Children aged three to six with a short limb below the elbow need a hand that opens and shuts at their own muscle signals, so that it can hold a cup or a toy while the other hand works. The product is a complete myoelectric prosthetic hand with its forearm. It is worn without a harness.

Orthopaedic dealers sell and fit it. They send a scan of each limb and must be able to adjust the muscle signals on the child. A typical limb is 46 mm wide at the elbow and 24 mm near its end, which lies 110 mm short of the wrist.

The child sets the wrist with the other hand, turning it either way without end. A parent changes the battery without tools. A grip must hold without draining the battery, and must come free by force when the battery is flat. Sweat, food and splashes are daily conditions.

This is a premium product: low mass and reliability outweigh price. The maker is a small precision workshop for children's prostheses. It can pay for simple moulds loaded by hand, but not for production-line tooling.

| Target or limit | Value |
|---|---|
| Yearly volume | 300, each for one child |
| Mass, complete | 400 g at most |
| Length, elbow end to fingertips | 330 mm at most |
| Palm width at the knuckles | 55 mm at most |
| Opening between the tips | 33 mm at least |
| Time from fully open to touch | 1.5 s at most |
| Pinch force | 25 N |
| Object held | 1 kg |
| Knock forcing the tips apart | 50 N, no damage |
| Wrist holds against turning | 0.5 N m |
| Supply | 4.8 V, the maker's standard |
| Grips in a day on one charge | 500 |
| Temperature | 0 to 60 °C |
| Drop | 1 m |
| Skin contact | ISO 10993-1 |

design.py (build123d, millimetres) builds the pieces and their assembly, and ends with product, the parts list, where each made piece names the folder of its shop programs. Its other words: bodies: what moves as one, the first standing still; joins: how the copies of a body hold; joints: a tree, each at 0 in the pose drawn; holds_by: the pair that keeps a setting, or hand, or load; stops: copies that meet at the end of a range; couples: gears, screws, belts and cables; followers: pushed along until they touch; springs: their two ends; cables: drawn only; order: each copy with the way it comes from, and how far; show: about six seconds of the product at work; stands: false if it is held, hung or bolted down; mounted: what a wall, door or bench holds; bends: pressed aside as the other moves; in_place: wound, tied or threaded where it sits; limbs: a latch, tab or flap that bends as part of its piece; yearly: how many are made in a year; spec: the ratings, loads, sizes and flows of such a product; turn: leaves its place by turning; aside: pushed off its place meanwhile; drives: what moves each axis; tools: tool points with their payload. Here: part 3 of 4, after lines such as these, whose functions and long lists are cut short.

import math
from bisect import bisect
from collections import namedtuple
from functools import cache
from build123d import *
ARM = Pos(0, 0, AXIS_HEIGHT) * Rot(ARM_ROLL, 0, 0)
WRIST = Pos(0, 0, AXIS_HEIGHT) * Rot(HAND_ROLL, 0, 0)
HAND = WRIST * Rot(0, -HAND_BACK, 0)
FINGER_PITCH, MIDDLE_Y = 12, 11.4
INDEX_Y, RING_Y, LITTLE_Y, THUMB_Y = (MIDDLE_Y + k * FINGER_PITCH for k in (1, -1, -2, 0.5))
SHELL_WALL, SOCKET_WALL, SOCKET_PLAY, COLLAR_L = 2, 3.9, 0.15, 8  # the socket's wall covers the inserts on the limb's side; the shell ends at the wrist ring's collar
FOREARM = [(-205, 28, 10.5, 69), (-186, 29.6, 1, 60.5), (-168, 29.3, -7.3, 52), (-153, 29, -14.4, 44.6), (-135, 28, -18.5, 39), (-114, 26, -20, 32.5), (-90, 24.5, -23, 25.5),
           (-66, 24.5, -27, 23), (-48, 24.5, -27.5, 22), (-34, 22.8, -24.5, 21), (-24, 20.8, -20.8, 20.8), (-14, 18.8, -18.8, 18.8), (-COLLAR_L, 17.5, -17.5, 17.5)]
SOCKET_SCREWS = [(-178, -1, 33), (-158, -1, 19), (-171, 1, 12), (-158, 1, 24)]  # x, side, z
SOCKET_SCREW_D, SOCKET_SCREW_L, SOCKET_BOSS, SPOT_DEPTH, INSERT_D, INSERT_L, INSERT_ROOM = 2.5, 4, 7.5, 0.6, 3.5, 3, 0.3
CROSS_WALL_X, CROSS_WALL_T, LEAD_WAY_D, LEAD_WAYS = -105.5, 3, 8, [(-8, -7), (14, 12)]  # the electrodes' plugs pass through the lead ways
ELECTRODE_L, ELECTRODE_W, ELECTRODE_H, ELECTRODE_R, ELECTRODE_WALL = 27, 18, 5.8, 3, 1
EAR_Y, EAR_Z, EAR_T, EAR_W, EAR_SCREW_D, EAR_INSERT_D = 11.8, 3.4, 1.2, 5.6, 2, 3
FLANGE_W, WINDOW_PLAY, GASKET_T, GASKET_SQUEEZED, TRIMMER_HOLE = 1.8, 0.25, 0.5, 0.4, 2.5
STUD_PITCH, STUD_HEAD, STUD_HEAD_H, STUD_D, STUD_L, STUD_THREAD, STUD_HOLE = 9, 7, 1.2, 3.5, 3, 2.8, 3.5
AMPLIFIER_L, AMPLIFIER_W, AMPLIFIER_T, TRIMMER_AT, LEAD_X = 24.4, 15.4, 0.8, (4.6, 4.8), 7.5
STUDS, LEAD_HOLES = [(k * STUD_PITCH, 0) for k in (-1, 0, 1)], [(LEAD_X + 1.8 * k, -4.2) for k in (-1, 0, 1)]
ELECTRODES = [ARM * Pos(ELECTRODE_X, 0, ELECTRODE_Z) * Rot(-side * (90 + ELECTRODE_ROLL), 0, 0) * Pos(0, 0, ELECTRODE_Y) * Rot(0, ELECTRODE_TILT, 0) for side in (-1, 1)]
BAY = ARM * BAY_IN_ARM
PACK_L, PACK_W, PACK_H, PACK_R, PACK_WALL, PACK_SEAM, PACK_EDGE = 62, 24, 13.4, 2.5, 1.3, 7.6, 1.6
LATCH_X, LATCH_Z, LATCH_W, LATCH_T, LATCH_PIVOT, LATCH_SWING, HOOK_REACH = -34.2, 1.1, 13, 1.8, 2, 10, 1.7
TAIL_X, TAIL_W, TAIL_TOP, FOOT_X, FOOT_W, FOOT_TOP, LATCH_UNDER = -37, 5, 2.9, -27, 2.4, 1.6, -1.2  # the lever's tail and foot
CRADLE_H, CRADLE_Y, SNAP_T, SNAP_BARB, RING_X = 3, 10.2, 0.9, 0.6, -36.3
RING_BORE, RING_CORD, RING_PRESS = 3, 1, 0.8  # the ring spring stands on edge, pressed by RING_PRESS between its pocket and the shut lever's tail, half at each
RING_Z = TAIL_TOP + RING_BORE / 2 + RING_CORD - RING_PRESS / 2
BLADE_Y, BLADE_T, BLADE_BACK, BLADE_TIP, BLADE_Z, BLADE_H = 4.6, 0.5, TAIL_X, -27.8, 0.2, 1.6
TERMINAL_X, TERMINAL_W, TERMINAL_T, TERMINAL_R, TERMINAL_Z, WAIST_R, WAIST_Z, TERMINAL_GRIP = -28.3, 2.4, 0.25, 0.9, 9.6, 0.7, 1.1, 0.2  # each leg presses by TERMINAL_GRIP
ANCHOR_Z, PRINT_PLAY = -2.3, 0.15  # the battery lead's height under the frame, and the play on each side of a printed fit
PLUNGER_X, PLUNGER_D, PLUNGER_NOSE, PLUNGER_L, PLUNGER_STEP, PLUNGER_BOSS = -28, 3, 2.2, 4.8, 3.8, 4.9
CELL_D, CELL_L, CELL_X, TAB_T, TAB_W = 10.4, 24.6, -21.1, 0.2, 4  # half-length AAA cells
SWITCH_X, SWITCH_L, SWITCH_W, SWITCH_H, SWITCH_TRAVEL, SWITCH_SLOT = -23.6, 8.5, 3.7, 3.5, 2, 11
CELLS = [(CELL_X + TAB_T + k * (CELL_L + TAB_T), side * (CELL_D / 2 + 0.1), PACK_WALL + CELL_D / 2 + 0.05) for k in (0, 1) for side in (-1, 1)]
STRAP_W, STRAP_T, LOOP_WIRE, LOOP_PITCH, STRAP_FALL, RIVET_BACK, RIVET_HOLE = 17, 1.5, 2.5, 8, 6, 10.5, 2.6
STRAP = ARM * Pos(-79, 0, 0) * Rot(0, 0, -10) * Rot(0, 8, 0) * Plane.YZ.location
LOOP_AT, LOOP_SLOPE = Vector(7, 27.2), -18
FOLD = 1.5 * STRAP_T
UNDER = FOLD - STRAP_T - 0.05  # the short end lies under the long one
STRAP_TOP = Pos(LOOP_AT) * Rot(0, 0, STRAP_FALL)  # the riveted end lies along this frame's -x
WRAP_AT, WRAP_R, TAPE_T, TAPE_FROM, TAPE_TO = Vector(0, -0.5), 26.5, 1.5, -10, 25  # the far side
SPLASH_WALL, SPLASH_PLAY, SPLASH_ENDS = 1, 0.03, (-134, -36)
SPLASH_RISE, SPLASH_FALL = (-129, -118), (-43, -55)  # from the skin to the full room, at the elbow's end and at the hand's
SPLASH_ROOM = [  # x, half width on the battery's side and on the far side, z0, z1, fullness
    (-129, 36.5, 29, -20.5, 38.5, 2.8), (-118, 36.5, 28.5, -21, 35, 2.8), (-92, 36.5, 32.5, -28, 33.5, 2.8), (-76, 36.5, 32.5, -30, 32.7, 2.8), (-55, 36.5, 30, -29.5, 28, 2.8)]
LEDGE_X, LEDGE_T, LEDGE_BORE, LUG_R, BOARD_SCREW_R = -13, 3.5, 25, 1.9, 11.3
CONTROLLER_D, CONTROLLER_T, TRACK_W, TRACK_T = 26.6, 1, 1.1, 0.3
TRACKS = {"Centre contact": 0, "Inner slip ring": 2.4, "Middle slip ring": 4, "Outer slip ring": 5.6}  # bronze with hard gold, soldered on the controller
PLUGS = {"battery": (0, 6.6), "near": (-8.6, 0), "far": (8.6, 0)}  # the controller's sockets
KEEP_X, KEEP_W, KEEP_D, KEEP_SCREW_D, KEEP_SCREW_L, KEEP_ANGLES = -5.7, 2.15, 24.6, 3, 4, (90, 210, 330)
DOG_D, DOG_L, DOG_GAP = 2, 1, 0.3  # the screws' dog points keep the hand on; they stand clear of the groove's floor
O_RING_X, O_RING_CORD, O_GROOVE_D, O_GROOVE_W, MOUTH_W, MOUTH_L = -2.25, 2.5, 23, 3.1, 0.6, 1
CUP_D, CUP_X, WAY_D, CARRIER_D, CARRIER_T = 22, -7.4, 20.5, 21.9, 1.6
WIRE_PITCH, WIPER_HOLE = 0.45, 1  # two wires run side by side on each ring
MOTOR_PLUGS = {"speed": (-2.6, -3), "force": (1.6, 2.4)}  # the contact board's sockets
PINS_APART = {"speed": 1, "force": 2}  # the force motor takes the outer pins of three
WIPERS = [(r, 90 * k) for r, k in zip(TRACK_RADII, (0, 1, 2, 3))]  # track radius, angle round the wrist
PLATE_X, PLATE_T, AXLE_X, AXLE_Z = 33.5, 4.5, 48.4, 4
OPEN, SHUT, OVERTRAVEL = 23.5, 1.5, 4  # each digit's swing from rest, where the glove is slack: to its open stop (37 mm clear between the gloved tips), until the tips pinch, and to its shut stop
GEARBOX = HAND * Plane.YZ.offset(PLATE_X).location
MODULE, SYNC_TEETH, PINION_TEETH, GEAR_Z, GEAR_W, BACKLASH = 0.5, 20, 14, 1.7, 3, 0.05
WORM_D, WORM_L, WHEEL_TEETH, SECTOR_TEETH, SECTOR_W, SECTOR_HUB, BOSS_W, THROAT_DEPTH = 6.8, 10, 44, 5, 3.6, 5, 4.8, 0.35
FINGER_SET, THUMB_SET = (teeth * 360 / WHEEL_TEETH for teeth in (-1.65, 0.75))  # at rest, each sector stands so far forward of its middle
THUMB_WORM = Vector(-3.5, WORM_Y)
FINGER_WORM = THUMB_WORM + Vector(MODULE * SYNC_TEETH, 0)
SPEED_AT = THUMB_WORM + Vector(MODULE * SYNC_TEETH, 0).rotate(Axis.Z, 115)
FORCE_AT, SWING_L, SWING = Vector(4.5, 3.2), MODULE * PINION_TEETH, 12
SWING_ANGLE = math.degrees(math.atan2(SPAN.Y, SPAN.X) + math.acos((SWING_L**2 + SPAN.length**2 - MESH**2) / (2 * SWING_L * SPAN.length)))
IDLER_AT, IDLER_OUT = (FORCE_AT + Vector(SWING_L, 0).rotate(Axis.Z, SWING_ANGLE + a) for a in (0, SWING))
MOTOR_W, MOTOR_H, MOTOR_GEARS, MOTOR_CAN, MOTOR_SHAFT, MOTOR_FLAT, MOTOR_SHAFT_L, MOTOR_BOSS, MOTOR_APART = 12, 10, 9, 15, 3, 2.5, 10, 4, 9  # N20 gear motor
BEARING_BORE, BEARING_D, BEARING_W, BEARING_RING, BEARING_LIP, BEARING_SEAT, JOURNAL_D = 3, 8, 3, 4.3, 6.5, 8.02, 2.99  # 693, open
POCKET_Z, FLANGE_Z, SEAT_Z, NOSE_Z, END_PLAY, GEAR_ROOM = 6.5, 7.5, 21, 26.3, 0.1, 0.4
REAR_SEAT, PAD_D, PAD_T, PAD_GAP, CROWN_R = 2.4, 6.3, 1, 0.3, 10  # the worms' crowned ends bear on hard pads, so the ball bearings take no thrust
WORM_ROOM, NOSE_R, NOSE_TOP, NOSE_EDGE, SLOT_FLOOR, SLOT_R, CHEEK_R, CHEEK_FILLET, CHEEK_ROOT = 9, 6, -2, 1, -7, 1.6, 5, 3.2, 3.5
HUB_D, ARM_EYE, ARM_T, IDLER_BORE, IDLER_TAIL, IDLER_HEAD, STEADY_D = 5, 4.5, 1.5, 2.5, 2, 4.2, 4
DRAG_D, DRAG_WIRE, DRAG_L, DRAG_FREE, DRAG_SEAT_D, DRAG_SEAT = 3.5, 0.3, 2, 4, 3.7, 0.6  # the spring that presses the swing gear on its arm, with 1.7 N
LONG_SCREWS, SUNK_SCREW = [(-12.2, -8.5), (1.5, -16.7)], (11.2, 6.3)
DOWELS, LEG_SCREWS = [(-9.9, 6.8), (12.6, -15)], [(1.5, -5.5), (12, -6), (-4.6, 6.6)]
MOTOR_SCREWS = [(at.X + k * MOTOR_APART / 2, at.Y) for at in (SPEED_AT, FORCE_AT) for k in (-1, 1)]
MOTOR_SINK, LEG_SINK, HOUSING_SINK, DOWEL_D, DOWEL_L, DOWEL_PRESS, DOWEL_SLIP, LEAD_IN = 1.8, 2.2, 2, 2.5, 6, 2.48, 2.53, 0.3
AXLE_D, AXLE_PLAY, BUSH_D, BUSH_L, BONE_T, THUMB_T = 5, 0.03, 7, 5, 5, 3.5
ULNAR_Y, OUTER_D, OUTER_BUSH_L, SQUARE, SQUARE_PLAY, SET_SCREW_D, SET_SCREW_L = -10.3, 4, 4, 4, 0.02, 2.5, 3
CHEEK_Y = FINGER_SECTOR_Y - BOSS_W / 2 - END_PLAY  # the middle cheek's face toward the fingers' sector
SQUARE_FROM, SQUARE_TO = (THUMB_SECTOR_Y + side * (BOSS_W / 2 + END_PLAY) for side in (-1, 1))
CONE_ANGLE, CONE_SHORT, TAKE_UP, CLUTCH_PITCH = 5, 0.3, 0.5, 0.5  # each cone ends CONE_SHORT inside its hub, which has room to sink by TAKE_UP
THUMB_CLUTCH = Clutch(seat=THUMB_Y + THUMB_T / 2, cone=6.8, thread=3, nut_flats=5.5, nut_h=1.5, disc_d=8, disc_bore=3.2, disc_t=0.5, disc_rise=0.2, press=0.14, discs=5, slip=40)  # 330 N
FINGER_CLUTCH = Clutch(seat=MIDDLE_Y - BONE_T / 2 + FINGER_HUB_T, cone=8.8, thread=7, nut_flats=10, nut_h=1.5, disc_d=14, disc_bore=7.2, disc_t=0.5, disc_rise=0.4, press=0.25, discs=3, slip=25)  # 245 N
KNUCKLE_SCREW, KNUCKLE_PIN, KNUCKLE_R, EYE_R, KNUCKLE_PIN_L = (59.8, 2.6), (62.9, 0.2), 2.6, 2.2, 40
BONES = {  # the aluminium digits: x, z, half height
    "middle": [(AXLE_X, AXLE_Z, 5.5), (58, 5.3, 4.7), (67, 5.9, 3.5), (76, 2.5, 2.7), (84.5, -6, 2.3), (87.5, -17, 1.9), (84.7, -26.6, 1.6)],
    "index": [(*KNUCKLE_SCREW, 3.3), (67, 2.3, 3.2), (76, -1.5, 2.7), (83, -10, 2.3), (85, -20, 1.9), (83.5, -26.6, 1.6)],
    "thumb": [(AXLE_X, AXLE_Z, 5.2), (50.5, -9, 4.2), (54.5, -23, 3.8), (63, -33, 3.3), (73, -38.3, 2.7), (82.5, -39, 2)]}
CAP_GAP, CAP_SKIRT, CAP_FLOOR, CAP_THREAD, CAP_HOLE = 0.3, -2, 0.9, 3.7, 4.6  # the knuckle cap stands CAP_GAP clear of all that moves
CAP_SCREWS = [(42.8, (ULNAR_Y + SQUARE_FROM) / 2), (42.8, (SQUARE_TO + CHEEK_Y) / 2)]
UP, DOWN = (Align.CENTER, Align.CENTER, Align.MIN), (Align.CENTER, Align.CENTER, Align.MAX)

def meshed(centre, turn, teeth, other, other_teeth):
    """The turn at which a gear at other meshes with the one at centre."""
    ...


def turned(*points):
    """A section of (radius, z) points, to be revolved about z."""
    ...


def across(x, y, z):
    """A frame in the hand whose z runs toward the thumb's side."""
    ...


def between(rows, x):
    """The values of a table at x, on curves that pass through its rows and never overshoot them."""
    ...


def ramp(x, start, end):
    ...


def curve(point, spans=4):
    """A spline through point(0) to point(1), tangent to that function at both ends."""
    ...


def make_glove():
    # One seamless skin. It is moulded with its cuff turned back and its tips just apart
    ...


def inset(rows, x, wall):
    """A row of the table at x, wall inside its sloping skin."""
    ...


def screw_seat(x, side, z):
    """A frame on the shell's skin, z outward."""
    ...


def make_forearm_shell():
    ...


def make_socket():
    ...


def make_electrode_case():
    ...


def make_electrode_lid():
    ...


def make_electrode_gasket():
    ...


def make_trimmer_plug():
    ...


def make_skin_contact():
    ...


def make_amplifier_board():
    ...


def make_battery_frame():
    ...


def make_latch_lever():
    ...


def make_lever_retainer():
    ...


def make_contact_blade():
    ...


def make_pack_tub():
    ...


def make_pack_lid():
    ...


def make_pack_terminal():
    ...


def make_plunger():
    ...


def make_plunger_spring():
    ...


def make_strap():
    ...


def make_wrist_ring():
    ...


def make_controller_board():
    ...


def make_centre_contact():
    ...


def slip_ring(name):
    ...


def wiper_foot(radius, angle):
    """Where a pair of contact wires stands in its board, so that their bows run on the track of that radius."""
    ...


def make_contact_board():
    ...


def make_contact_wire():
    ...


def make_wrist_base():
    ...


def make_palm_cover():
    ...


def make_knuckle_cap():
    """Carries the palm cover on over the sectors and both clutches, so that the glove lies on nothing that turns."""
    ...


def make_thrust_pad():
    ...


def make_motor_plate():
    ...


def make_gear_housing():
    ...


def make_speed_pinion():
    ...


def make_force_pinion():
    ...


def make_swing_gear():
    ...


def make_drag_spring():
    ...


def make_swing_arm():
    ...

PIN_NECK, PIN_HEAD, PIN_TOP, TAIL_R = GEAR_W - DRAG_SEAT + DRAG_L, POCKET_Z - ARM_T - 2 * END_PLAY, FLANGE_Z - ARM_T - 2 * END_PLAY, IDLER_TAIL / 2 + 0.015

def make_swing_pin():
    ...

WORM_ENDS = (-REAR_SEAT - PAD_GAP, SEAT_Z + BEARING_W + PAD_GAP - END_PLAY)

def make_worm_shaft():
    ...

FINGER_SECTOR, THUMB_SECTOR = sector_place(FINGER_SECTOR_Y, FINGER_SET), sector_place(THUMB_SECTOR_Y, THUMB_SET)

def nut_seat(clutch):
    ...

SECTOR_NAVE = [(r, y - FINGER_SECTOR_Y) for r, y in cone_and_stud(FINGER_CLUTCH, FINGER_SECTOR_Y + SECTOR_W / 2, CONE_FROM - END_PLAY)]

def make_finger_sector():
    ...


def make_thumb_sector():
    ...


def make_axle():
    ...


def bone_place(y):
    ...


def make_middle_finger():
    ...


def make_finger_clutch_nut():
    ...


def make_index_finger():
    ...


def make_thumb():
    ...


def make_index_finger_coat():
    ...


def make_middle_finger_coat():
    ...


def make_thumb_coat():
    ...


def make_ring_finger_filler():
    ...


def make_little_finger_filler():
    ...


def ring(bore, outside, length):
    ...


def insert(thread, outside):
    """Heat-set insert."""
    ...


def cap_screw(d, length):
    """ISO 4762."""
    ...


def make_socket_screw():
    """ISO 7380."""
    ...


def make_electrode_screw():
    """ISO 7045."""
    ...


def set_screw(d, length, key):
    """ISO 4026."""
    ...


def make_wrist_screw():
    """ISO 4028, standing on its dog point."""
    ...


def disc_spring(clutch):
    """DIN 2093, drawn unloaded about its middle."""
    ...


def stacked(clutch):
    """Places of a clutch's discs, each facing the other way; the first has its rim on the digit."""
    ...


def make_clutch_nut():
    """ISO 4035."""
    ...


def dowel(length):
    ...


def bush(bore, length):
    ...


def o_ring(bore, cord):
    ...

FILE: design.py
def make_gear_motor():
    end = -MOTOR_GEARS - MOTOR_CAN
    with BuildPart() as motor:
        Box(MOTOR_W, MOTOR_H, 1.5, align=DOWN)  # front plate
        with Locations((0, 0, 1 - MOTOR_GEARS)):
            Box(MOTOR_W, MOTOR_H, 1, align=DOWN)
        with Locations((MOTOR_W / 2 - 1.1, 1.1 - MOTOR_H / 2, -0.5), (1.1 - MOTOR_W / 2, MOTOR_H / 2 - 1.1, -0.5)):
            Cylinder(1, MOTOR_GEARS - 1, align=DOWN)  # posts between the plates
        with Locations((-1.8, -1.8, 0.8 - MOTOR_GEARS)):
            Cylinder(2.9, 3.2, align=UP)  # a middle gear
        Cylinder(MOTOR_BOSS / 2, 0.8, align=UP)
        Cylinder(MOTOR_SHAFT / 2 + 0.03, 4, mode=Mode.SUBTRACT)
        with Locations((-MOTOR_APART / 2, 0, 0), (MOTOR_APART / 2, 0, 0)):
            Cylinder(0.8, 4, mode=Mode.SUBTRACT)
        with BuildSketch(Plane.XY.offset(-MOTOR_GEARS)):
            Circle(MOTOR_W / 2)
            Rectangle(MOTOR_W + 1, MOTOR_H, mode=Mode.INTERSECT)
        extrude(amount=-MOTOR_CAN)
        with Locations((0, 0, end)):
            Cylinder(2.5, 1, align=DOWN)  # rear bearing
        with Locations((-4, 0, end), (4, 0, end)):
            Box(0.4, 1.8, 3, align=DOWN)  # terminals
    return motor.part


def make_gear_motor_shaft():
    with BuildPart() as shaft:
        with Locations((0, 0, -4.5)):
            Cylinder(MOTOR_SHAFT / 2, MOTOR_SHAFT_L + 4.5, align=UP)
        with Locations((0, MOTOR_FLAT - MOTOR_SHAFT / 2, 1)):
            Box(MOTOR_SHAFT, MOTOR_SHAFT, MOTOR_SHAFT_L, align=(Align.CENTER, Align.MIN, Align.MIN), mode=Mode.SUBTRACT)
        with BuildSketch(Plane.XY.offset(-4.5)):
            Circle(3.3)
            with PolarLocations(3.5, 22):
                Rectangle(0.9, 0.5)  # teeth of the last gear
        extrude(amount=2.8)
    return shaft.part


def make_cell():
    with BuildPart() as cell:
        Cylinder(CELL_D / 2, CELL_L - 0.4, align=UP)
        fillet(cell.edges().filter_by(GeomType.CIRCLE), 0.5)
        Cylinder(2, CELL_L, align=UP)
    return cell.part


def tab(length):
    with BuildPart() as strip:
        Box(TAB_W, length, TAB_T, align=UP)
    return strip.part


def make_switch():
    with BuildPart() as body:
        Box(SWITCH_L, SWITCH_W, SWITCH_H, align=DOWN)
        Box(SWITCH_TRAVEL + 2, 1.7, 2, mode=Mode.SUBTRACT)
        with Locations(*[(x, 0, -SWITCH_H) for x in (-2.5, 0, 2.5)]):
            Box(0.6, 0.4, 3.2, align=DOWN)
    return body.part


def make_switch_knob():
    with BuildPart() as knob:
        with Locations((-SWITCH_TRAVEL / 2, 0, -0.95)):
            Box(2, 1.5, 2.95, align=UP)
    return knob.part


def make_strap_loop():
    with BuildPart() as loop:
        with BuildSketch(Plane.XZ, mode=Mode.PRIVATE) as way:
            with Locations((LOOP_PITCH / 2, 0)):
                RectangleRounded(LOOP_PITCH, STRAP_W + LOOP_WIRE + 2, 2)
        path = way.sketch.face().outer_wire()
        with BuildSketch(Plane(path @ 0, z_dir=path % 0)):
            Circle(LOOP_WIRE / 2)
        sweep(path=path)
    return loop.part


def make_strap_rivet():
    grip = FOLD - UNDER + STRAP_T
    with BuildPart() as rivet:
        revolve(turned((0, 0.8), (1.2, 0.65), (2.25, 0.2), (2.25, 0), (1.25, 0), (1.25, -grip), (1.9, -grip), (1.7, -grip - 0.6), (0.9, -grip - 0.6), (0.9, -2.5), (0, -2.2)), Axis.Z)
    return rivet.part


def make_strap_tape():
    inner = WRAP_R + STRAP_T / 2
    with BuildPart() as tape:
        revolve(turned((inner, -8), (inner + TAPE_T, -8), (inner + TAPE_T, 8), (inner, 8)), Axis.Z, TAPE_TO - TAPE_FROM)
    return tape.part


def splash_room(x):
    """The inside of the splash sleeve at x, in the columns of its table."""
    half, z0, z1 = inset(FOREARM, x, -SPLASH_PLAY)
    share = ramp(x, *SPLASH_RISE) * ramp(x, *SPLASH_FALL)
    return [v + (room - v) * share for v, room in zip((half, half, z0, z1, 2), between(SPLASH_ROOM, x))]


def splash_outline(x, wall):
    """The splash sleeve's section, wall outside its sloping inside."""
    here, before, after = (splash_room(x + d) for d in (0, -1, 1))
    near, far, z0, z1 = (v + way * wall * math.hypot(1, (b - a) / 2) for v, a, b, way in zip(here, before, after, (1, 1, -1, 1)))
    n = here[4]

    def point(angle):
        c, s = math.cos(math.radians(angle)), math.sin(math.radians(angle))
        full = (abs(c) ** n + abs(s) ** n) ** (-1 / n)
        return Vector(x, (near if c < 0 else far) * full * c, (z0 + z1) / 2 + (z1 - z0) / 2 * full * s)

    return Wire([curve(lambda t: point(a + 180 * t), 12) for a in (90, 270)])


def make_splash_sleeve():
    # Drawn as worn; its ends are moulded a tenth under size
    start, end = SPLASH_ENDS
    stations = [start + 2 * k for k in range((end - start) // 2 + 1)]
    with BuildPart() as sleeve:
        add(Solid.make_loft([splash_outline(x, SPLASH_WALL) for x in stations], ruled=True))
        add(Solid.make_loft([splash_outline(x, 0) for x in (start - 1, *stations, end + 1)], ruled=True), mode=Mode.SUBTRACT)
    return sleeve.part


# Where the copies stand
RING = WRIST * Plane.YZ.location  # z along the wrist axis
CONTROLLER = RING * Pos(0, 0, LEDGE_X + CONTROLLER_T) * Rot(180, 0, 0)  # its parts face the elbow
TRACK_FACE = RING * Pos(0, 0, LEDGE_X + CONTROLLER_T)
CARRIER = RING * Pos(0, 0, CUP_X - CARRIER_T)
SEATS = [ARM * screw_seat(*s) for s in SOCKET_SCREWS]
PACK_TERMINALS = [BAY * Pos(TERMINAL_X, side * BLADE_Y, 0) * Plane.YZ.location for side in (-1, 1)]
SWITCH = BAY * Pos(SWITCH_X, 0, PACK_H - PACK_WALL) * Rot(0, 0, 90)
CELL_ENDS = [CELL_X + k * (CELL_L + TAB_T) for k in range(3)]
WORM_TURN = 90 + 90 / SYNC_TEETH
SPEED_TURN = meshed(THUMB_WORM, WORM_TURN, SYNC_TEETH, SPEED_AT, SYNC_TEETH) % (360 / SYNC_TEETH)
IDLER_TURN = meshed(FINGER_WORM, WORM_TURN, SYNC_TEETH, IDLER_AT, PINION_TEETH)
FORCE_TURN = meshed(IDLER_AT, IDLER_TURN, PINION_TEETH, FORCE_AT, PINION_TEETH) % (360 / PINION_TEETH)
SPEED_SHAFT, FORCE_SHAFT = GEARBOX * Pos(SPEED_AT) * Rot(0, 0, SPEED_TURN), GEARBOX * Pos(FORCE_AT) * Rot(0, 0, FORCE_TURN)
FINGER_PHASE, THUMB_PHASE = (turn * WHEEL_TEETH for turn in (FINGER_SET, THUMB_SET))  # whole teeth of its gear: each worm is meshed so, to suit its sector
IDLER = GEARBOX * Pos(IDLER_AT) * Pos(0, 0, END_PLAY + ARM_T)
BEARINGS = [GEARBOX * Pos(at.X, at.Y, z) for z in (-REAR_SEAT, SEAT_Z) for at in (FINGER_WORM, THUMB_WORM)]
PADS = [GEARBOX * Pos(at.X, at.Y, z) for z in (WORM_ENDS[0] - PAD_T, WORM_ENDS[1] + END_PLAY) for at in (FINGER_WORM, THUMB_WORM)]
KEEPS = [RING * Rot(0, 0, a) * Pos(KEEP_D / 2 + DOG_GAP, 0, KEEP_X) * Rot(0, 90, 0) for a in KEEP_ANGLES]
AXLE_PLACE = across(AXLE_X, 0, AXLE_Z) * Rot(0, 0, 90 - THUMB_SET)

if __name__ == "__main__":
    plate_screw, motor_screw, guide_pin = cap_screw(2, 6), cap_screw(1.6, 4), dowel(DOWEL_L)
    gear_motor, gear_motor_shaft, worm_shaft, cell = make_gear_motor(), make_gear_motor_shaft(), make_worm_shaft(), make_cell()
    cell_tab = tab(TAB_W)
    assembly = Compound(children=[
        ARM * make_forearm_shell(),  # Forearm shell-1
        ARM * make_socket(),  # Socket-1
        *[seat * Pos(0, 0, -SHELL_WALL - 0.1) * insert(SOCKET_SCREW_D, INSERT_D) for seat in SEATS],  # Socket insert
        *[seat * Pos(0, 0, -SPOT_DEPTH) * make_socket_screw() for seat in SEATS],  # Socket screw
        *[place * make_electrode_case() for place in ELECTRODES],  # Electrode case
        *[place * Pos(0, 0, ELECTRODE_H) * make_electrode_lid() for place in ELECTRODES],  # Electrode lid
        *[place * Pos(*TRIMMER_AT, ELECTRODE_H + ELECTRODE_WALL) * make_trimmer_plug() for place in ELECTRODES],  # Trimmer plug
        *[place * Pos(0, 0, EAR_Z - GASKET_SQUEEZED) * make_electrode_gasket() for place in ELECTRODES],  # Electrode gasket
        *[place * Pos(*at) * make_skin_contact() for place in ELECTRODES for at in STUDS],  # Skin contact
        *[place * Pos(0, 0, STUD_L) * make_amplifier_board() for place in ELECTRODES],  # Amplifier board
        *[place * Pos(*at, STUD_L + AMPLIFIER_T) * cap_screw(1.6, 3) for place in ELECTRODES for at in STUDS],  # Contact screw
        *[place * Pos(0, side * EAR_Y, EAR_Z - GASKET_SQUEEZED) * insert(EAR_SCREW_D, EAR_INSERT_D) for place in ELECTRODES for side in (-1, 1)],  # Electrode insert
        *[place * Pos(0, side * EAR_Y, EAR_Z + EAR_T) * make_electrode_screw() for place in ELECTRODES for side in (-1, 1)],  # Electrode screw
        BAY * make_battery_frame(),  # Battery frame-1
        BAY * make_latch_lever(),  # Latch lever-1
        *[BAY * Pos(0, side * BLADE_Y + BLADE_T / 2, BLADE_Z) * Rot(90, 0, 0) * make_contact_blade() for side in (-1, 1)],  # Contact blade
        BAY * make_lever_retainer(),  # Lever retainer-1
        BAY * Pos(RING_X, 0, RING_Z) * Rot(0, 90, 0) * o_ring(RING_BORE, RING_CORD),  # Ring spring-1
        BAY * make_pack_tub(),  # Pack tub-1
        BAY * make_pack_lid(),  # Pack lid-1
        *[BAY * Pos(x + (CELL_L if y > 0 else 0), y, z) * Rot(0, -math.copysign(90, y), 0) * cell for x, y, z in CELLS],  # Cell
        *[BAY * Pos(x, y, z) * Rot(0, 90, 0) * cell_tab for x in CELL_ENDS[:2] for _, y, z in CELLS[:2]],  # Nickel tab
        BAY * Pos(CELL_ENDS[2], 0, CELLS[0][2]) * Rot(0, 90, 0) * tab(CELL_D + TAB_W),  # Strap fuse-1
        *[place * make_pack_terminal() for place in PACK_TERMINALS],  # Pack terminal
        BAY * Pos(PLUNGER_X, 0, FOOT_TOP) * make_plunger(),  # Plunger-1
        BAY * Pos(PLUNGER_X, 0, FOOT_TOP + PLUNGER_L) * make_plunger_spring(),  # Plunger spring-1
        SWITCH * make_switch(),  # Switch-1
        SWITCH * make_switch_knob(),  # Switch knob-1
        STRAP * make_strap(),  # Strap-1
        STRAP * Pos(LOOP_AT) * Rot(0, 0, LOOP_SLOPE) * make_strap_loop(),  # Strap loop-1
        STRAP * STRAP_TOP * Pos(-RIVET_BACK, FOLD + STRAP_T / 2) * Rot(-90, 0, 0) * make_strap_rivet(),  # Strap rivet-1
        STRAP * Pos(WRAP_AT) * Rot(0, 0, TAPE_FROM) * make_strap_tape(),  # Strap tape-1
        ARM * make_splash_sleeve(),  # Splash sleeve-1
        RING * make_wrist_ring(),  # Wrist ring-1
        *[place * make_wrist_screw() for place in KEEPS],  # Wrist screw, thread lock
        CONTROLLER * make_controller_board(),  # Controller board-1
        TRACK_FACE * make_centre_contact(),  # Centre contact-1
        TRACK_FACE * slip_ring("Inner slip ring"),  # Inner slip ring-1
        TRACK_FACE * slip_ring("Middle slip ring"),  # Middle slip ring-1
        TRACK_FACE * slip_ring("Outer slip ring"),  # Outer slip ring-1
        *[TRACK_FACE * Pos(0, side * BOARD_SCREW_R) * motor_screw for side in (-1, 1)],  # Board screw
        WRIST * make_wrist_base(),  # Wrist base-1
        RING * Pos(0, 0, O_RING_X) * o_ring(O_GROOVE_D, O_RING_CORD),  # Friction ring-1

        CARRIER * make_contact_board(),  # Contact board-1
        *[CARRIER * wiper_foot(*w) * Pos(0, side * WIRE_PITCH / 2) * make_contact_wire() for side in (-1, 1) for w in WIPERS],  # Contact wire
        HAND * make_palm_cover(),  # Palm cover-1
        GEARBOX * make_motor_plate(),  # Motor plate-1
        *[GEARBOX * Pos(*at, -LEG_SINK) * plate_screw for at in LEG_SCREWS],  # Plate screw, thread lock
        *[GEARBOX * Pos(*at, -DOWEL_L / 2) * guide_pin for at in DOWELS],  # Housing dowel
        GEARBOX * Pos(*SPEED_AT) * Pos(0, 0, -PLATE_T) * gear_motor,  # Speed motor-1
        SPEED_SHAFT * Pos(0, 0, -PLATE_T) * gear_motor_shaft,  # Speed motor shaft-1
        GEARBOX * Pos(*FORCE_AT) * Pos(0, 0, -PLATE_T) * gear_motor,  # Force motor-1
        FORCE_SHAFT * Pos(0, 0, -PLATE_T) * gear_motor_shaft,  # Force motor shaft-1
        *[GEARBOX * Pos(*at, -MOTOR_SINK) * motor_screw for at in MOTOR_SCREWS],  # Motor screw, thread lock
        SPEED_SHAFT * make_speed_pinion(),  # Speed pinion-1
        FORCE_SHAFT * make_force_pinion(),  # Force pinion-1
        GEARBOX * Pos(*FORCE_AT) * Pos(0, 0, END_PLAY) * Rot(0, 0, SWING_ANGLE) * make_swing_arm(),  # Swing arm-1
        IDLER * make_swing_pin(),  # Swing pin-1
        IDLER * Rot(0, 0, IDLER_TURN) * make_swing_gear(),  # Swing gear-1
        IDLER * Pos(0, 0, GEAR_W - DRAG_SEAT) * make_drag_spring(),  # Drag spring-1
        GEARBOX * Pos(FINGER_WORM) * Rot(0, 0, WORM_TURN + FINGER_PHASE) * worm_shaft,  # Worm shaft-1
        GEARBOX * Pos(THUMB_WORM) * Rot(0, 0, WORM_TURN + THUMB_PHASE) * worm_shaft,  # Worm shaft-2
        *[place * ring(BEARING_BORE, BEARING_RING, BEARING_W) for place in BEARINGS],  # Bearing inner ring
        *[place * ring(BEARING_RING, BEARING_D, BEARING_W) for place in BEARINGS],  # Bearing outer ring
        *[place * make_thrust_pad() for place in PADS],  # Thrust pad
        GEARBOX * make_gear_housing(),  # Gear housing-1
        *[GEARBOX * Pos(*at, FLANGE_Z) * cap_screw(2, 12) for at in LONG_SCREWS],  # Housing screw, thread lock
        GEARBOX * Pos(*SUNK_SCREW, FLANGE_Z - HOUSING_SINK) * cap_screw(2, 10),  # Sunk housing screw, thread lock-1
        across(AXLE_X, (SQUARE_TO + CHEEK_Y - BUSH_L) / 2, AXLE_Z) * bush(AXLE_D, BUSH_L),  # Axle bush-1
        across(AXLE_X, ULNAR_Y, AXLE_Z) * bush(OUTER_D, OUTER_BUSH_L),  # Outer bush-1
        AXLE_PLACE * make_axle(),  # Axle-1
        HAND * FINGER_SECTOR * make_finger_sector(),  # Finger sector-1
        HAND * THUMB_SECTOR * make_thumb_sector(),  # Thumb sector-1
        HAND * THUMB_SECTOR * Rot(0, -90, 0) * Pos(0, 0, (SQUARE - SQUARE_PLAY) / 2 + SET_SCREW_L) * set_screw(SET_SCREW_D, SET_SCREW_L, 1.3),  # Sector screw, thread lock-1
        *[place * disc_spring(THUMB_CLUTCH) for place in stacked(THUMB_CLUTCH)],  # Clutch spring
        AXLE_PLACE * Pos(0, 0, nut_seat(THUMB_CLUTCH)) * make_clutch_nut(),  # Clutch nut, thread lock-1
        *[place * disc_spring(FINGER_CLUTCH) for place in stacked(FINGER_CLUTCH)],  # Finger clutch spring
        across(AXLE_X, nut_seat(FINGER_CLUTCH), AXLE_Z) * make_finger_clutch_nut(),  # Finger clutch nut, thread lock-1
        HAND * bone_place(MIDDLE_Y) * make_middle_finger(),  # Middle finger-1
        HAND * bone_place(INDEX_Y) * make_index_finger(),  # Index finger-1
        across(KNUCKLE_SCREW[0], INDEX_Y + BONE_T / 2 - LEG_SINK, KNUCKLE_SCREW[1]) * cap_screw(2, 14),  # Knuckle screw, thread lock-1
        across(KNUCKLE_PIN[0], INDEX_Y + BONE_T / 2 - KNUCKLE_PIN_L, KNUCKLE_PIN[1]) * dowel(KNUCKLE_PIN_L),  # Knuckle pin-1
        HAND * bone_place(THUMB_Y) * make_thumb(),  # Thumb-1
        HAND * make_index_finger_coat(),  # Index finger coat-1
        HAND * make_middle_finger_coat(),  # Middle finger coat-1
        HAND * make_thumb_coat(),  # Thumb coat-1
        HAND * make_ring_finger_filler(),  # Ring finger filler-1
        HAND * make_little_finger_filler(),  # Little finger filler-1
        HAND * make_knuckle_cap(),  # Knuckle cap-1
        *[HAND * Pos(x, y, AXLE_Z + CHEEK_R + CAP_FLOOR) * motor_screw for x, y in CAP_SCREWS],  # Cap screw, thread lock
        HAND * make_glove(),  # Glove-1
    ])


def at(place, *point):
    """A point of a frame, in the product's frame."""
    return [round(v, 4) for v in (place * Pos(*point)).position]


def way(place, *direction):
    """A direction of a frame, in the product's frame."""
    return [round(v, 6) for v in (place * Pos(*direction)).position - place.position]


def copies(name, *numbers):
    return [f"{name}-{n}" for n in numbers]


def made(name, material, finish, **words):
    return {name: {"folder": name.lower().replace(" ", "_"), "material": material, "finish": finish, **words}}


def fine_thread(male, start, end):
    return [{"male": male, "d": FINGER_CLUTCH.thread, "pitch": CLUTCH_PITCH, "from": [0, 0, start], "to": [0, 0, end]}]


def hinge(name, on, moves, place, axis=(0, 0, 1), **words):
    return {"name": name, "type": "hinge", "on": on, "moves": moves, "at": at(place, 0, 0, 0), "axis": way(place, *axis), **words}


def put(names, place=None, direction=(0, 0, 1), travel=30):
    return {"put": [names] if isinstance(names, str) else names, **({"from": way(place, *direction), "travel": travel} if place else {})}


def lead(d, colour, *stations):
    """A cable through (frame, point, direction), each on the body named last before it."""
    through = []
    for station in stations:
        if isinstance(station, str):
            body = station
        else:
            through.append([body, at(station[0], *station[1]), way(station[0], *station[2])])
    return {"d": d, "finish": f"{colour} plastic", "through": through}


def service_loop(radius, angle, turns, start, end):
    """Stations on a loose coil in the hollow forearm: slack for drawing out the controller or the socket."""
    rise = (end - start) / (4 * turns)
    return [(ARM * Rot(angle + 90 * k, 0, 0), (start + k * rise, radius, 0), (rise, 0, radius * math.pi / 2 if 0 < k < 4 * turns else radius / 2)) for k in range(4 * turns + 1)]


def motor_lead(plug, motor, side, colour, radius, angle, x, arrival):
    """From the contact board's socket half round the cable way to a tag: slack for drawing the board out to its plugs."""
    coil = [(RING * Rot(0, 0, angle + 55 * k), (radius, 0, x), (0, 1, 0)) for k in range(4)]
    tag = (motor.X + side * 4, motor.Y, -PLATE_T - MOTOR_GEARS - MOTOR_CAN - 2)
    return lead(0.8, colour, "hand", (CARRIER, (MOTOR_PLUGS[plug][0] + side * PINS_APART[plug] / 2, MOTOR_PLUGS[plug][1], CARRIER_T), OUT), *coil, (GEARBOX, tag, arrival))


def group(name, *steps):
    return {"group": name, "steps": list(steps)}


def gear_motor_entry(rating):
    holes = [{"male": False, "d": 1.6, "pitch": 0.35, "from": [x, 0, 0], "to": [x, 0, -1.5]} for x in (-MOTOR_APART / 2, MOTOR_APART / 2)]
    unit = {"bought": f"micro metal gear motor N20, 6 V, {rating}", "material": "steel", "finish": "zinc steel"}
    return {**unit, "grams": 8.5, "threads": holes}, {**unit, "grams": 1.5}


ALUMINIUM, BEIGE, SKIN = "aluminium 7075-T6", "#e6d8bc plastic", "#cf9672 plastic"
SPEED_MOTOR, FORCE_MOTOR = gear_motor_entry("150:1, 210 rpm, stalls at 0.24 N m and 1.6 A"), gear_motor_entry("380:1, 36 rpm, stalls at 0.28 N m and 0.36 A")
BEARING = {"bought": "deep groove ball bearing 693, open, 3 x 8 x 3, static rating 176 N", "material": "bearing steel 100Cr6", "finish": "steel"}
SLIDE_SWITCH = {"bought": "miniature slide switch with solder pins, one pole, 1 A 12 V", "material": "steel and PA6"}
DISC_SPRING = {"material": "spring steel 51CrV4", "finish": "phosphated, dark grey", "flexible": True}
WRAPPED_BUSH, CASE_STEEL = {"material": "mild steel strip with sintered bronze and PTFE lining", "finish": "tin-plated steel"}, "case-hardening steel 16MnCr5"
GRIP_AXIS, LATCH_AXIS = across(AXLE_X, MIDDLE_Y, AXLE_Z), BAY * Pos(LATCH_X, 0, LATCH_Z)
STROKE, PINCH = OPEN * WHEEL_TEETH, -SHUT * WHEEL_TEETH  # the grip is driven at the worms: so many degrees open the hand, and shut it
FINGER_STACK, THUMB_STACK = ([*copies(f"{name} spring", *range(1, clutch.discs + 1)), f"{name} nut, thread lock-1"] for name, clutch in (("Finger clutch", FINGER_CLUTCH), ("Clutch", THUMB_CLUTCH)))
TERMINAL_TOP = TERMINAL_Z + TERMINAL_R
MOTOR_LEADS = [("speed", SPEED_AT, 1, "red", 9.4, 310, -0.2, (0.2, -1, 0.3)), ("speed", SPEED_AT, -1, "black", 9.4, 305, -1.2, (-1, -0.6, 0.3)),
               ("force", FORCE_AT, -1, "yellow", 7.6, 160, -4, (-0.6, 1, 0.5)), ("force", FORCE_AT, 1, "blue", 8.4, 150, -3.4, (0.4, 1, 0.3))]
GLOVE_THUMB = {"glove thumb": [[50, 6, -33.25], [78, 32, -19]], "glove thumb tip": [[50, 6, -50], [92, 32, -33.25]]}
BACK, OUT = (0, 0, -1), (0, 0, 1)
FINGERTIP, THUMB_TIP = (at(HAND, BONES[digit][-1][0], y, BONES[digit][-1][1]) for digit, y in (("middle", MIDDLE_Y), ("thumb", THUMB_Y)))

product = {
    "name": "Child's myoelectric prosthetic hand with forearm socket",
    "yearly": 300,
    "pieces": {
        **made("Forearm shell", "PA12", "#e3cdd9 paint"),
        **made("Socket", "PETG", "clear"),
        "Socket insert": {"bought": "INSERT M2.5x3"},
        "Socket screw": {"bought": "ISO7380 M2.5x4"},
        **made("Electrode case", "PA12", "#d9b79a paint"),
        **made("Electrode lid", "PA12", "#d9b79a paint"),
        "Trimmer plug": {"bought": "silicone blanking plug with hollow stem for a 2.5 hole, head 4.5", "material": "silicone", "finish": "#d9b79a rubber", "grams": 0.02},
        **made("Electrode gasket", "silicone", "white rubber"),
        **made("Skin contact", "titanium grade 2", "titanium"),
        **made("Amplifier board", "FR4", "green"),
        "Contact screw": {"bought": "ISO4762 M1.6x3"},
        "Electrode insert": {"bought": "INSERT M2x3"},
        "Electrode screw": {"bought": "ISO7045 M2x4"},
        **made("Battery frame", "PA12", BEIGE),
        **made("Latch lever", "PA12", BEIGE),
        **made("Contact blade", "phosphor bronze", "gold"),
        **made("Lever retainer", "PA12", BEIGE),
        "Ring spring": {"bought": "ORING 3x1"},
        **made("Pack tub", "PA12", BEIGE),
        **made("Pack lid", "PA12", BEIGE),
        "Cell": {"bought": "NiMH cell 1/2AAA, 1.2 V 0.25 Ah, 10.4 x 24.6", "material": "steel", "finish": "green plastic", "grams": 6.5},
        "Nickel tab": {"bought": "nickel strip 4 x 0.2, 4 long", "material": "nickel", "finish": "nickel", "grams": 0.03},
        "Strap fuse": {"bought": "resettable PTC strap, 1.2 A hold, 4 x 14.4", "material": "nickel", "finish": "nickel", "grams": 0.1},
        **made("Pack terminal", "phosphor bronze", "gold", flexible=True),
        **made("Plunger", "acetal (POM)", "white plastic"),
        **made("Plunger spring", "spring steel", "steel"),
        "Switch": {**SLIDE_SWITCH, "finish": "zinc steel", "grams": 0.24},
        "Switch knob": {**SLIDE_SWITCH, "finish": BEIGE, "grams": 0.04},
        **made("Strap", "leather", "#c3a47c leather"),
        "Strap loop": {"bought": "rectangular strap loop for 17 mm, wire 2.5", "material": "steel", "finish": "nickel", "grams": 2.1},
        "Strap rivet": {"bought": "semi-tubular rivet 2.5 x 5, oval head, steel, grips 3", "material": "steel", "finish": "nickel", "grams": 0.2},
        "Strap tape": {"bought": "hook and loop tape 16 wide, mated pair", "material": "nylon fabric", "finish": "#c3a47c fabric", "grams": 0.2},
        **made("Splash sleeve", "silicone", "#e3cdd9 rubber"),
        **made("Wrist ring", "aluminium 6061-T6", "aluminium"),
        "Wrist screw, thread lock": {"bought": "set screw with dog point ISO 4028, M3 x 4, socket 1.5", "material": "stainless steel A2", "finish": "stainless steel", "grams": 0.13,
                                     "threads": [{"male": True, "d": KEEP_SCREW_D, "pitch": 0.5, "from": [0, 0, DOG_L], "to": [0, 0, KEEP_SCREW_L]}]},
        **made("Controller board", "FR4", "green"),
        **{name: made(name, "phosphor bronze", "gold")[name] for name in TRACKS},
        "Board screw": {"bought": "ISO4762 M1.6x4"},
        **made("Wrist base", "aluminium 6061-T6", "hard anodised aluminium"),
        "Friction ring": {"bought": "O-ring 22 x 2.5, 80 Shore A", "material": "rubber NBR", "finish": "black rubber", "grams": 0.48},
        **made("Contact board", "FR4", "green"),
        **made("Contact wire", "phosphor bronze", "gold", flexible=True),
        **made("Palm cover", "PA12", "white plastic"),
        **made("Motor plate", ALUMINIUM, "aluminium"),
        "Plate screw, thread lock": {"bought": "ISO4762 M2x6"},
        "Housing dowel": {"bought": "ISO2338 2.5x6"},
        "Speed motor": SPEED_MOTOR[0], "Speed motor shaft": SPEED_MOTOR[1],
        "Force motor": FORCE_MOTOR[0], "Force motor shaft": FORCE_MOTOR[1],
        "Motor screw, thread lock": {"bought": "ISO4762 M1.6x4"},
        **made("Speed pinion", "brass C360", "brass"),
        **made("Force pinion", "alloy steel 42CrMo4", "steel"),
        **made("Swing arm", "stainless steel 304", "stainless steel"),
        **made("Swing pin", "stainless steel 303", "stainless steel"),
        **made("Swing gear", "phosphor bronze", "bronze"),
        **made("Drag spring", "stainless steel 304", "stainless steel"),
        **made("Worm shaft", CASE_STEEL, "steel"),  # worms, sectors, gears and pads run in MoS2 grease; the clutches' cones stay dry
        "Bearing inner ring": {**BEARING, "grams": 0.15},  # balls and cage count with the outer ring
        "Bearing outer ring": {**BEARING, "grams": 0.45},
        **made("Thrust pad", "spring steel", "steel"),
        **made("Gear housing", ALUMINIUM, "aluminium"),
        "Housing screw, thread lock": {"bought": "ISO4762 M2x12"},
        "Sunk housing screw, thread lock": {"bought": "ISO4762 M2x10"},
        "Axle bush": {"bought": "wrapped composite bush 5 x 7 x 5", **WRAPPED_BUSH, "grams": 0.71},
        "Outer bush": {"bought": "sintered bronze bush ISO 2795, 4 x 7 x 4", "material": "sintered bronze", "finish": "bronze", "grams": 0.68},
        **made("Axle", "alloy steel 42CrMo4", "steel"),
        **made("Finger sector", "phosphor bronze", "bronze", threads=fine_thread(True, SECTOR_NAVE[-1][1], SECTOR_NAVE[2][1] + 1)),  # both sectors from hard-drawn CuSn8
        **made("Thumb sector", "phosphor bronze", "bronze"),
        "Sector screw, thread lock": {"bought": "ISO4026 M2.5x3"},
        "Clutch spring": {"bought": "disc spring DIN 2093, 8 x 3.2 x 0.5, 357 N", **DISC_SPRING, "grams": 0.17},
        "Clutch nut, thread lock": {"bought": "ISO4035 M3"},
        "Finger clutch spring": {"bought": "disc spring DIN 2093 B, 14 x 7.2 x 0.5, 279 N", **DISC_SPRING, "grams": 0.44},
        "Finger clutch nut, thread lock": {"folder": "finger_clutch_nut", "material": "stainless steel 304", "finish": "stainless steel", "threads": fine_thread(False, 0, FINGER_CLUTCH.nut_h)},
        **made("Middle finger", ALUMINIUM, "hard anodised aluminium"),
        **made("Index finger", ALUMINIUM, "aluminium"),
        "Knuckle screw, thread lock": {"bought": "ISO4762 M2x14"},
        "Knuckle pin": {"bought": "hardened dowel pin 2.5 m6 x 40, steel, DIN 6325", "material": "bearing steel 100Cr6", "finish": "steel", "grams": 1.5},
        **made("Thumb", ALUMINIUM, "hard anodised aluminium"),
        **made("Index finger coat", "silicone", "#e8d2b8 plastic"),
        **made("Middle finger coat", "silicone", "#e8d2b8 plastic"),
        **made("Thumb coat", "silicone", "#e8d2b8 plastic"),
        **made("Ring finger filler", "silicone", "#e8d2b8 plastic"),
        **made("Little finger filler", "silicone", "#e8d2b8 plastic"),
        **made("Knuckle cap", "PA12", "white plastic"),
        "Cap screw, thread lock": {"bought": "ISO4762 M1.6x4"},
        **made("Glove", "silicone", SKIN)},
    "bodies": {
        "forearm": ["Forearm shell-1"],
        "latch": ["Latch lever-1", *copies("Contact blade", 1, 2)],
        "plunger": ["Plunger-1"],
        "switch knob": ["Switch knob-1"],
        "hand": ["Wrist base-1", "Friction ring-1", "Contact board-1", *copies("Contact wire", *range(1, 9)), "Palm cover-1", "Motor plate-1", *copies("Plate screw, thread lock", 1, 2, 3), *copies("Housing dowel", 1, 2),
                 "Speed motor-1", "Force motor-1", *copies("Motor screw, thread lock", 1, 2, 3, 4), *copies("Bearing outer ring", 1, 2, 3, 4), "Gear housing-1", *copies("Housing screw, thread lock", 1, 2), "Sunk housing screw, thread lock-1",
                 *copies("Thrust pad", 1, 2, 3, 4), "Axle bush-1", "Outer bush-1", "Knuckle cap-1", *copies("Cap screw, thread lock", 1, 2), "Glove-1"],
        "finger sector": ["Finger sector-1", *FINGER_STACK],
        "fingers": ["Middle finger-1", "Index finger-1", "Knuckle screw, thread lock-1", "Knuckle pin-1", "Index finger coat-1", "Middle finger coat-1", "Ring finger filler-1", "Little finger filler-1"],
        "axle": ["Axle-1", "Thumb sector-1", "Sector screw, thread lock-1", *THUMB_STACK],
        "thumb": ["Thumb-1", "Thumb coat-1"],
        "finger worm": ["Worm shaft-1", *copies("Bearing inner ring", 1, 3)],
        "thumb worm": ["Worm shaft-2", *copies("Bearing inner ring", 2, 4)],
        "speed rotor": ["Speed motor shaft-1", "Speed pinion-1"],
        "force rotor": ["Force motor shaft-1", "Force pinion-1"],
        "swing arm": ["Swing arm-1", "Swing pin-1", "Drag spring-1"],
        "swing gear": ["Swing gear-1"]},
    "joins": [
        *[[f"{name} insert-{n}", "Socket-1", "press"] for name in ("Socket", "Electrode") for n in (1, 2, 3, 4)],  # knurled, and melted in
        *[[f"Electrode lid-{n}", f"Electrode case-{n}", "glue"] for n in (1, 2)],
        *[[f"Trimmer plug-{n}", f"Electrode lid-{n}", "press"] for n in (1, 2)],
        *[[f"Skin contact-{n}", f"Electrode case-{(n + 2) // 3}", "glue"] for n in range(1, 7)],  # bedded in silicone against sweat
        ["Battery frame-1", "Forearm shell-1", "glue"], ["Wrist ring-1", "Forearm shell-1", "glue"], ["Lever retainer-1", "Battery frame-1", "snap"],
        *[[blade, "Latch lever-1", "glue"] for blade in copies("Contact blade", 1, 2)],
        ["Pack lid-1", "Pack tub-1", "glue"], ["Switch-1", "Pack lid-1", "glue"], *[[terminal, "Pack tub-1", "glue"] for terminal in copies("Pack terminal", 1, 2)],
        *[[f"Nickel tab-{t}", f"Cell-{c}", "weld"] for t, c in ((1, 1), (2, 2), (3, 1), (3, 3), (4, 2), (4, 4))], *[["Strap fuse-1", c, "weld"] for c in copies("Cell", 3, 4)],
        *[[c, "Pack tub-1", "glue"] for c in copies("Cell", 1, 2, 3, 4)],
        ["Strap-1", "Forearm shell-1", "tie"], ["Strap loop-1", "Strap-1", "linked"], ["Strap rivet-1", "Strap-1", "stake"], ["Strap tape-1", "Strap-1", "sew"],
        ["Splash sleeve-1", "Forearm shell-1", "press"],  # it clings by its stretched ends
        *[[f"{name}-1", "Controller board-1", "solder"] for name in TRACKS],
        ["Contact board-1", "Wrist base-1", "glue"],  # with dabs of silicone, which peel off when a motor is changed
        *[[wire, "Contact board-1", "solder"] for wire in copies("Contact wire", *range(1, 9))],
        *[[pin, "Motor plate-1", "press"] for pin in copies("Housing dowel", 1, 2)],
        *[[f"{name}-{n}", "Motor plate-1" if n < 3 else "Gear housing-1", "glue"] for name in ("Bearing outer ring", "Thrust pad") for n in (1, 2, 3, 4)],  # retaining compound
        *[[f"Bearing inner ring-{n}", f"Worm shaft-{2 - n % 2}", "press"] for n in (1, 2, 3, 4)],  # a push fit, so that the thrust goes on to the pads and the housing lifts off the shafts
        ["Axle bush-1", "Gear housing-1", "press"], ["Outer bush-1", "Gear housing-1", "press"], ["Swing pin-1", "Swing arm-1", "press"],
        ["Knuckle pin-1", "Middle finger-1", "glue"], *[["Knuckle pin-1", other, "press"] for other in ("Ring finger filler-1", "Little finger filler-1")],
        *[[f"{digit} coat-1", f"{digit}-1", "overmould"] for digit in ("Index finger", "Middle finger", "Thumb")],
        # The glove is stretched on and clings by its own tension
        *[["Glove-1", other, "press"] for other in ("Palm cover-1", "Index finger coat-1", "Middle finger coat-1", "Ring finger filler-1", "Little finger filler-1")]],
    "joints": [
        hinge("wrist", "forearm", "hand", RING, holds_by=["Friction ring-1", "Wrist ring-1"]),
        hinge("finger sector", "hand", "finger sector", GRIP_AXIS, BACK, range=[-SHUT, OPEN]),
        hinge("fingers", "hand", "fingers", GRIP_AXIS, BACK, range=[-OVERTRAVEL, FINGER_CLUTCH.slip], flexes="Glove-1", holds_by=["Middle finger-1", "Finger sector-1"]),
        hinge("thumb", "hand", "axle", GRIP_AXIS, range=[-SHUT, OPEN]),
        hinge("clutch", "axle", "thumb", GRIP_AXIS, range=[0, THUMB_CLUTCH.slip], holds_by=["Thumb-1", "Axle-1"]),
        hinge("grip", "hand", "finger worm", GEARBOX * Pos(FINGER_WORM), range=[PINCH, STROKE]),
        hinge("thumb worm", "hand", "thumb worm", GEARBOX * Pos(THUMB_WORM)),
        hinge("speed rotor", "hand", "speed rotor", SPEED_SHAFT),
        hinge("force rotor", "hand", "force rotor", FORCE_SHAFT),
        # Drag and tooth force swing it in as the force motor shuts, and out as that backs off while the worms stand still; the drag, ten times its weight, keeps it parked
        hinge("swing", "hand", "swing arm", FORCE_SHAFT, range=[0, SWING], holds_by="load"),
        hinge("swing gear", "swing arm", "swing gear", IDLER),
        hinge("latch", "forearm", "latch", LATCH_AXIS, (0, -1, 0), range=[0, LATCH_SWING]),
        {"name": "plunger", "type": "slide", "on": "forearm", "moves": "plunger", "at": at(BAY, PLUNGER_X, 0, FOOT_TOP), "axis": way(BAY, *OUT), "range": [0, 1.2]},
        {"name": "switch", "type": "slide", "on": "forearm", "moves": "switch knob", "at": at(SWITCH, 0, 0, 0), "axis": way(SWITCH, 1, 0, 0), "range": [0, SWITCH_TRAVEL], "holds_by": ["Switch knob-1", "Switch-1"]}],
    "bends": [["Glove-1", other] for other in ("Thumb coat-1", "Thumb-1")],
    "limbs": [{"name": name, "of": "Glove-1", "box": box, "at": at(GRIP_AXIS, 0, 0, 0), "axis": way(GRIP_AXIS, *OUT), "range": [-SHUT, OPEN]} for name, box in GLOVE_THUMB.items()],
    "stops": [{"joint": "latch", "at": LATCH_SWING, "between": ["Latch lever-1", "Lever retainer-1"]}, {"joint": "thumb", "at": OPEN, "between": ["Thumb sector-1", "Gear housing-1"]},
              {"joint": "clutch", "at": THUMB_CLUTCH.slip, "between": ["Thumb-1", "Palm cover-1"]},
              *[{"joint": "fingers", "at": end, "between": ["Middle finger-1", "Gear housing-1"]} for end in (-OVERTRAVEL, FINGER_CLUTCH.slip)],
              *[{"joint": "swing", "at": end, "between": ["Swing pin-1", "Motor plate-1"]} for end in (0, SWING)]],
    "couples": [
        {"follows": "finger sector", "drive": "grip", "ratio": 1 / WHEEL_TEETH, "between": ["Finger sector-1", "Worm shaft-1"]},
        # The cone of their slip clutch carries the fingers along; over 50 N on the tips they slip on it, as far as their own stops
        {"follows": "fingers", "drive": "finger sector", "ratio": 1, "between": ["Middle finger-1", "Finger sector-1"], "friction": True},
        {"follows": "thumb worm", "drive": "grip", "ratio": -1, "between": ["Worm shaft-2", "Worm shaft-1"]},
        {"follows": "thumb", "drive": "thumb worm", "ratio": -1 / WHEEL_TEETH, "between": ["Thumb sector-1", "Worm shaft-2"]},
        {"follows": "speed rotor", "drive": "thumb worm", "ratio": -1, "between": ["Speed pinion-1", "Worm shaft-2"]},
        # These two turn only while the hand pinches; for the quick stroke the swing gear has rolled round its pinion and out of mesh
        {"follows": "swing gear", "drive": "grip", "ratio": -SYNC_TEETH / PINION_TEETH, "between": ["Swing gear-1", "Worm shaft-1"]},
        {"follows": "force rotor", "drive": "swing gear", "ratio": -1, "between": ["Force pinion-1", "Swing gear-1"]}],
    "followers": [{"joint": "plunger", "between": ["Plunger-1", "Latch lever-1"], "toward": -1}],
    "springs": [{"copy": "Plunger spring-1", "from": ["plunger", at(BAY, PLUNGER_X, 0, FOOT_TOP + PLUNGER_L)], "to": ["forearm", at(BAY, PLUNGER_X, 0, PACK_H - PACK_WALL)]},
                {"copy": "Drag spring-1", "from": ["swing gear", at(IDLER, 0, 0, GEAR_W - DRAG_SEAT)], "to": ["swing arm", at(IDLER, 0, 0, PIN_NECK)]}],
    "drives": [{"joint": "grip", "by": ["Speed motor-1", "Speed motor shaft-1"], "rated": 0.04, "peak": 0.12, "speed": 900},
               {"joint": "grip", "by": ["Force motor-1", "Force motor shaft-1"], "rated": 0.08, "peak": 0.19, "speed": 100}],
    "tools": [{"on": "Middle finger coat-1", "at": FINGERTIP, "payload_kg": 1}],
    # Rails. 4.8 V: four cells, PTC strap, switch, terminals, blades and the battery lead to the controller's two bridges, limited to 0.94 A and 0.21 A.
    # Shutting: the speed motor runs until the digits touch, then gets only its no-load current while the force motor pinches. The processor stops that at 25 N, set on a pinch gauge;
    # the bridge's own limit gives 0.19 N m at the worms, which is 26 to 33 N at a friction of 0.12 to 0.08, well under the clutches' 50 N.
    # After each pinch the worms hold, and the force motor alone backs off for 0.3 s (50 degrees), which parks the swing gear on its outer stop.
    # Opening: the speed motor never starts before the gear is parked, also after switching on. It breaks the grip loose at its limit (0.07 N m are needed), and runs to the stop at half of that.
    # So the pack gives 1 A at most; its plug and the motors' plugs bear 2 A, and the boards' copper 1.3 A.
    # A grip and its release take about 0.25 mAh, and a day's watching 65 mAh: a charge of 250 mAh gives a day with some 700 grips.
    # 3.3 V, 20 mA: the controller's regulator, for its processor and for both electrodes, whose leads bring the muscle signals back to two analogue inputs.
    # Bridge A drives the speed motor through the innermost and the outermost ring, bridge B the force motor through the two between; each bridge's shunt tells the processor the load.
    # The battery's plug has plus (red) on pin 1 and minus (black) on pin 2. The electrodes' leads run pin for pin: 1 signal, 2 ground, 3 supply.
    # Each electrode's gain is set on the wearer, under its plug, with the four socket screws out and the shell drawn off on the leads' slack.
    # There is no brake and no encoder. The switch on the pack cuts everything.
    "cables": [
        lead(0.8, "black", "forearm", (BAY, (CELL_X, -CELLS[1][1], 7.5), (-1, 0, 1)), (BAY, (TERMINAL_X + 0.6, -BLADE_Y, TERMINAL_TOP), (-1, 0, -0.2))),
        lead(0.8, "red", "forearm", (BAY, (CELL_X, CELLS[1][1], 6), (-1, 0, 0)), (SWITCH, (0, 0, -6), (-1, 0, 0))),
        lead(0.8, "red", "forearm", (SWITCH, (2.5, 0, -5), (1, 0, 0)), (BAY, (SWITCH_X - 0.6, 5.3, 9), OUT), (BAY, (TERMINAL_X + 0.6, BLADE_Y, TERMINAL_TOP), (-1, 0, -0.2))),
        *[lead(0.8, colour, "latch", (BAY, (TAIL_X + 0.5, side * BLADE_Y, BLADE_Z), (0.2, 0, -1)), "forearm", (BAY, (-31, side * BLADE_Y, ANCHOR_Z), (1, 0, 0)),
               *[(BAY, (x, side * 0.6, ANCHOR_Z), (1, 0, 0)) for x in (-3, 3)], *service_loop(12.5, 190, 1, -72 + side, -46 + side),
               (CONTROLLER, (-side * 0.5, PLUGS["battery"][1], 12), BACK), (CONTROLLER, (-side * 0.5, PLUGS["battery"][1], CONTROLLER_T), BACK)) for side, colour in ((-1, "black"), (1, "red"))],
        *[lead(1.6, "grey", "forearm", (place, (LEAD_X, -6, ELECTRODE_H - 1), (0, -1, 0)), (place, (LEAD_X, -10, ELECTRODE_H - 0.9), (0, -1, 0)), (ARM, bend, onward),
               (ARM, (CROSS_WALL_X, *hole), onward), *service_loop(9, angle, 2, -88, -52), (CONTROLLER, (*PLUGS[plug], 18), BACK), (CONTROLLER, (*PLUGS[plug], CONTROLLER_T), BACK))
          for place, plug, hole, angle, bend, onward in zip(ELECTRODES, ("near", "far"), LEAD_WAYS, (220, 40), ((-118, -11, -8), (-118, 12, 24)), ((1, 0.3, 0), (1, -0.1, -0.4)))],
        *[motor_lead(*words) for words in MOTOR_LEADS]],
    "order": [
        *[group(f"electrode {n}", put(f"Electrode case-{n}"), put(copies("Skin contact", *range(3 * n - 2, 3 * n + 1)), place, BACK), put(f"Amplifier board-{n}", place),
                put(copies("Contact screw", *range(3 * n - 2, 3 * n + 1)), place), put(f"Electrode lid-{n}", place), put(f"Trimmer plug-{n}", place),
                put(f"Electrode gasket-{n}", place, BACK)) for n, place in enumerate(ELECTRODES, 1)],
        group("socket", put("Socket-1"), *[put(f"Socket insert-{n}", seat) for n, seat in enumerate(SEATS, 1)],
              *[put(names, place) for n, place in enumerate(ELECTRODES, 1) for names in (copies("Electrode insert", 2 * n - 1, 2 * n), f"@electrode {n}", copies("Electrode screw", 2 * n - 1, 2 * n))]),
        group("retainer", put("Lever retainer-1"), put("Ring spring-1", BAY, BACK)),
        group("lever", put("Latch lever-1"), put(copies("Contact blade", 1, 2), BAY, (-1, 0, 0))),
        group("cells", put("Strap fuse-1"), *[put(f"{name}-{n}", BAY, (-1, 0, 0)) for n in (4, 3, 2, 1) for name in ("Cell", "Nickel tab")]),
        group("pack lid", put("Pack lid-1"), put(["Switch-1", "Switch knob-1"], BAY, BACK)),

        group("pack", put("Pack tub-1"), put(copies("Pack terminal", 1, 2), BAY, BACK), put("@cells", BAY), put("Plunger-1", BAY), put("Plunger spring-1", BAY), put("@pack lid", BAY)),
        group("pack and lever", put("@pack"), {"put": ["@lever"], "path": [way(BAY, 0, 0, 0.6), way(BAY, -30, 0, 0)], "aside": {"Plunger-1": way(BAY, 0, 0, 0.7)}}),
        group("controller", put("Controller board-1"), put([f"{name}-1" for name in TRACKS], RING)),
        group("contacts", put("Contact board-1"), put(copies("Contact wire", 1, 2, 3, 4), RING, BACK), put(copies("Contact wire", 5, 6, 7, 8), RING, BACK)),
        group("motors", put("Motor plate-1"), put(copies("Housing dowel", 1, 2), GEARBOX), put(copies("Thrust pad", 1, 2), GEARBOX),
              *[put([f"Bearing inner ring-{n}", f"Bearing outer ring-{n}"], GEARBOX) for n in (1, 2)],
              *[put([f"{name} motor-1", f"{name} motor shaft-1"], GEARBOX, BACK) for name in ("Speed", "Force")], put(copies("Motor screw, thread lock", 1, 2, 3, 4), GEARBOX)),
        group("swing", put("Swing pin-1"), put("Drag spring-1", GEARBOX, BACK), put("Swing gear-1", GEARBOX, BACK), put("Swing arm-1", GEARBOX, BACK)),
        group("housing", put("Gear housing-1"), put("Axle bush-1", HAND, (0, -1, 0)), put("Outer bush-1", HAND, (0, -1, 0)), put(copies("Thrust pad", 3, 4), GEARBOX, BACK, 40),
              *[put([f"Bearing inner ring-{n}", f"Bearing outer ring-{n}"], GEARBOX, BACK, 40) for n in (3, 4)]),
        *[group(digit, put(f"{digit}-1"), put(f"{digit} coat-1", HAND, (1, 0, 0))) for digit in ("Index finger", "Middle finger", "Thumb")],  # each coat is moulded on
        group("fingers", put("Finger sector-1"), *[put(name, HAND, (0, 1, 0)) for name in ("@Middle finger", *FINGER_STACK)],
              *[put(name, HAND, (0, 1, 0), 50) for name in ("@Index finger", "Knuckle screw, thread lock-1", "Knuckle pin-1")],
              *[put(name, HAND, (0, -1, 0)) for name in ("Ring finger filler-1", "Little finger filler-1")]),
        group("thumb", put("Axle-1"), *[put(name, HAND, (0, 1, 0)) for name in ("@Thumb", *THUMB_STACK)]),
        group("hand", put("Wrist base-1"), put("Friction ring-1", RING, BACK), put("Palm cover-1", GEARBOX, OUT, 50), put("@motors", GEARBOX, OUT, 50),
              *[put(names, GEARBOX, OUT, 40) for names in (copies("Plate screw, thread lock", 1, 2, 3), "Worm shaft-1", "Worm shaft-2", "Speed pinion-1", "@swing", "Force pinion-1", "@housing",
                                                           [*copies("Housing screw, thread lock", 1, 2), "Sunk housing screw, thread lock-1"])],
              put("Thumb sector-1", HAND), put("@fingers", HAND, OUT, 60), put("@thumb", HAND, (0, 1, 0), 50), put("Sector screw, thread lock-1", AXLE_PLACE, (-1, 0, 0)),
              put("Knuckle cap-1", HAND), put(copies("Cap screw, thread lock", 1, 2), HAND), put("@contacts", RING, BACK)),
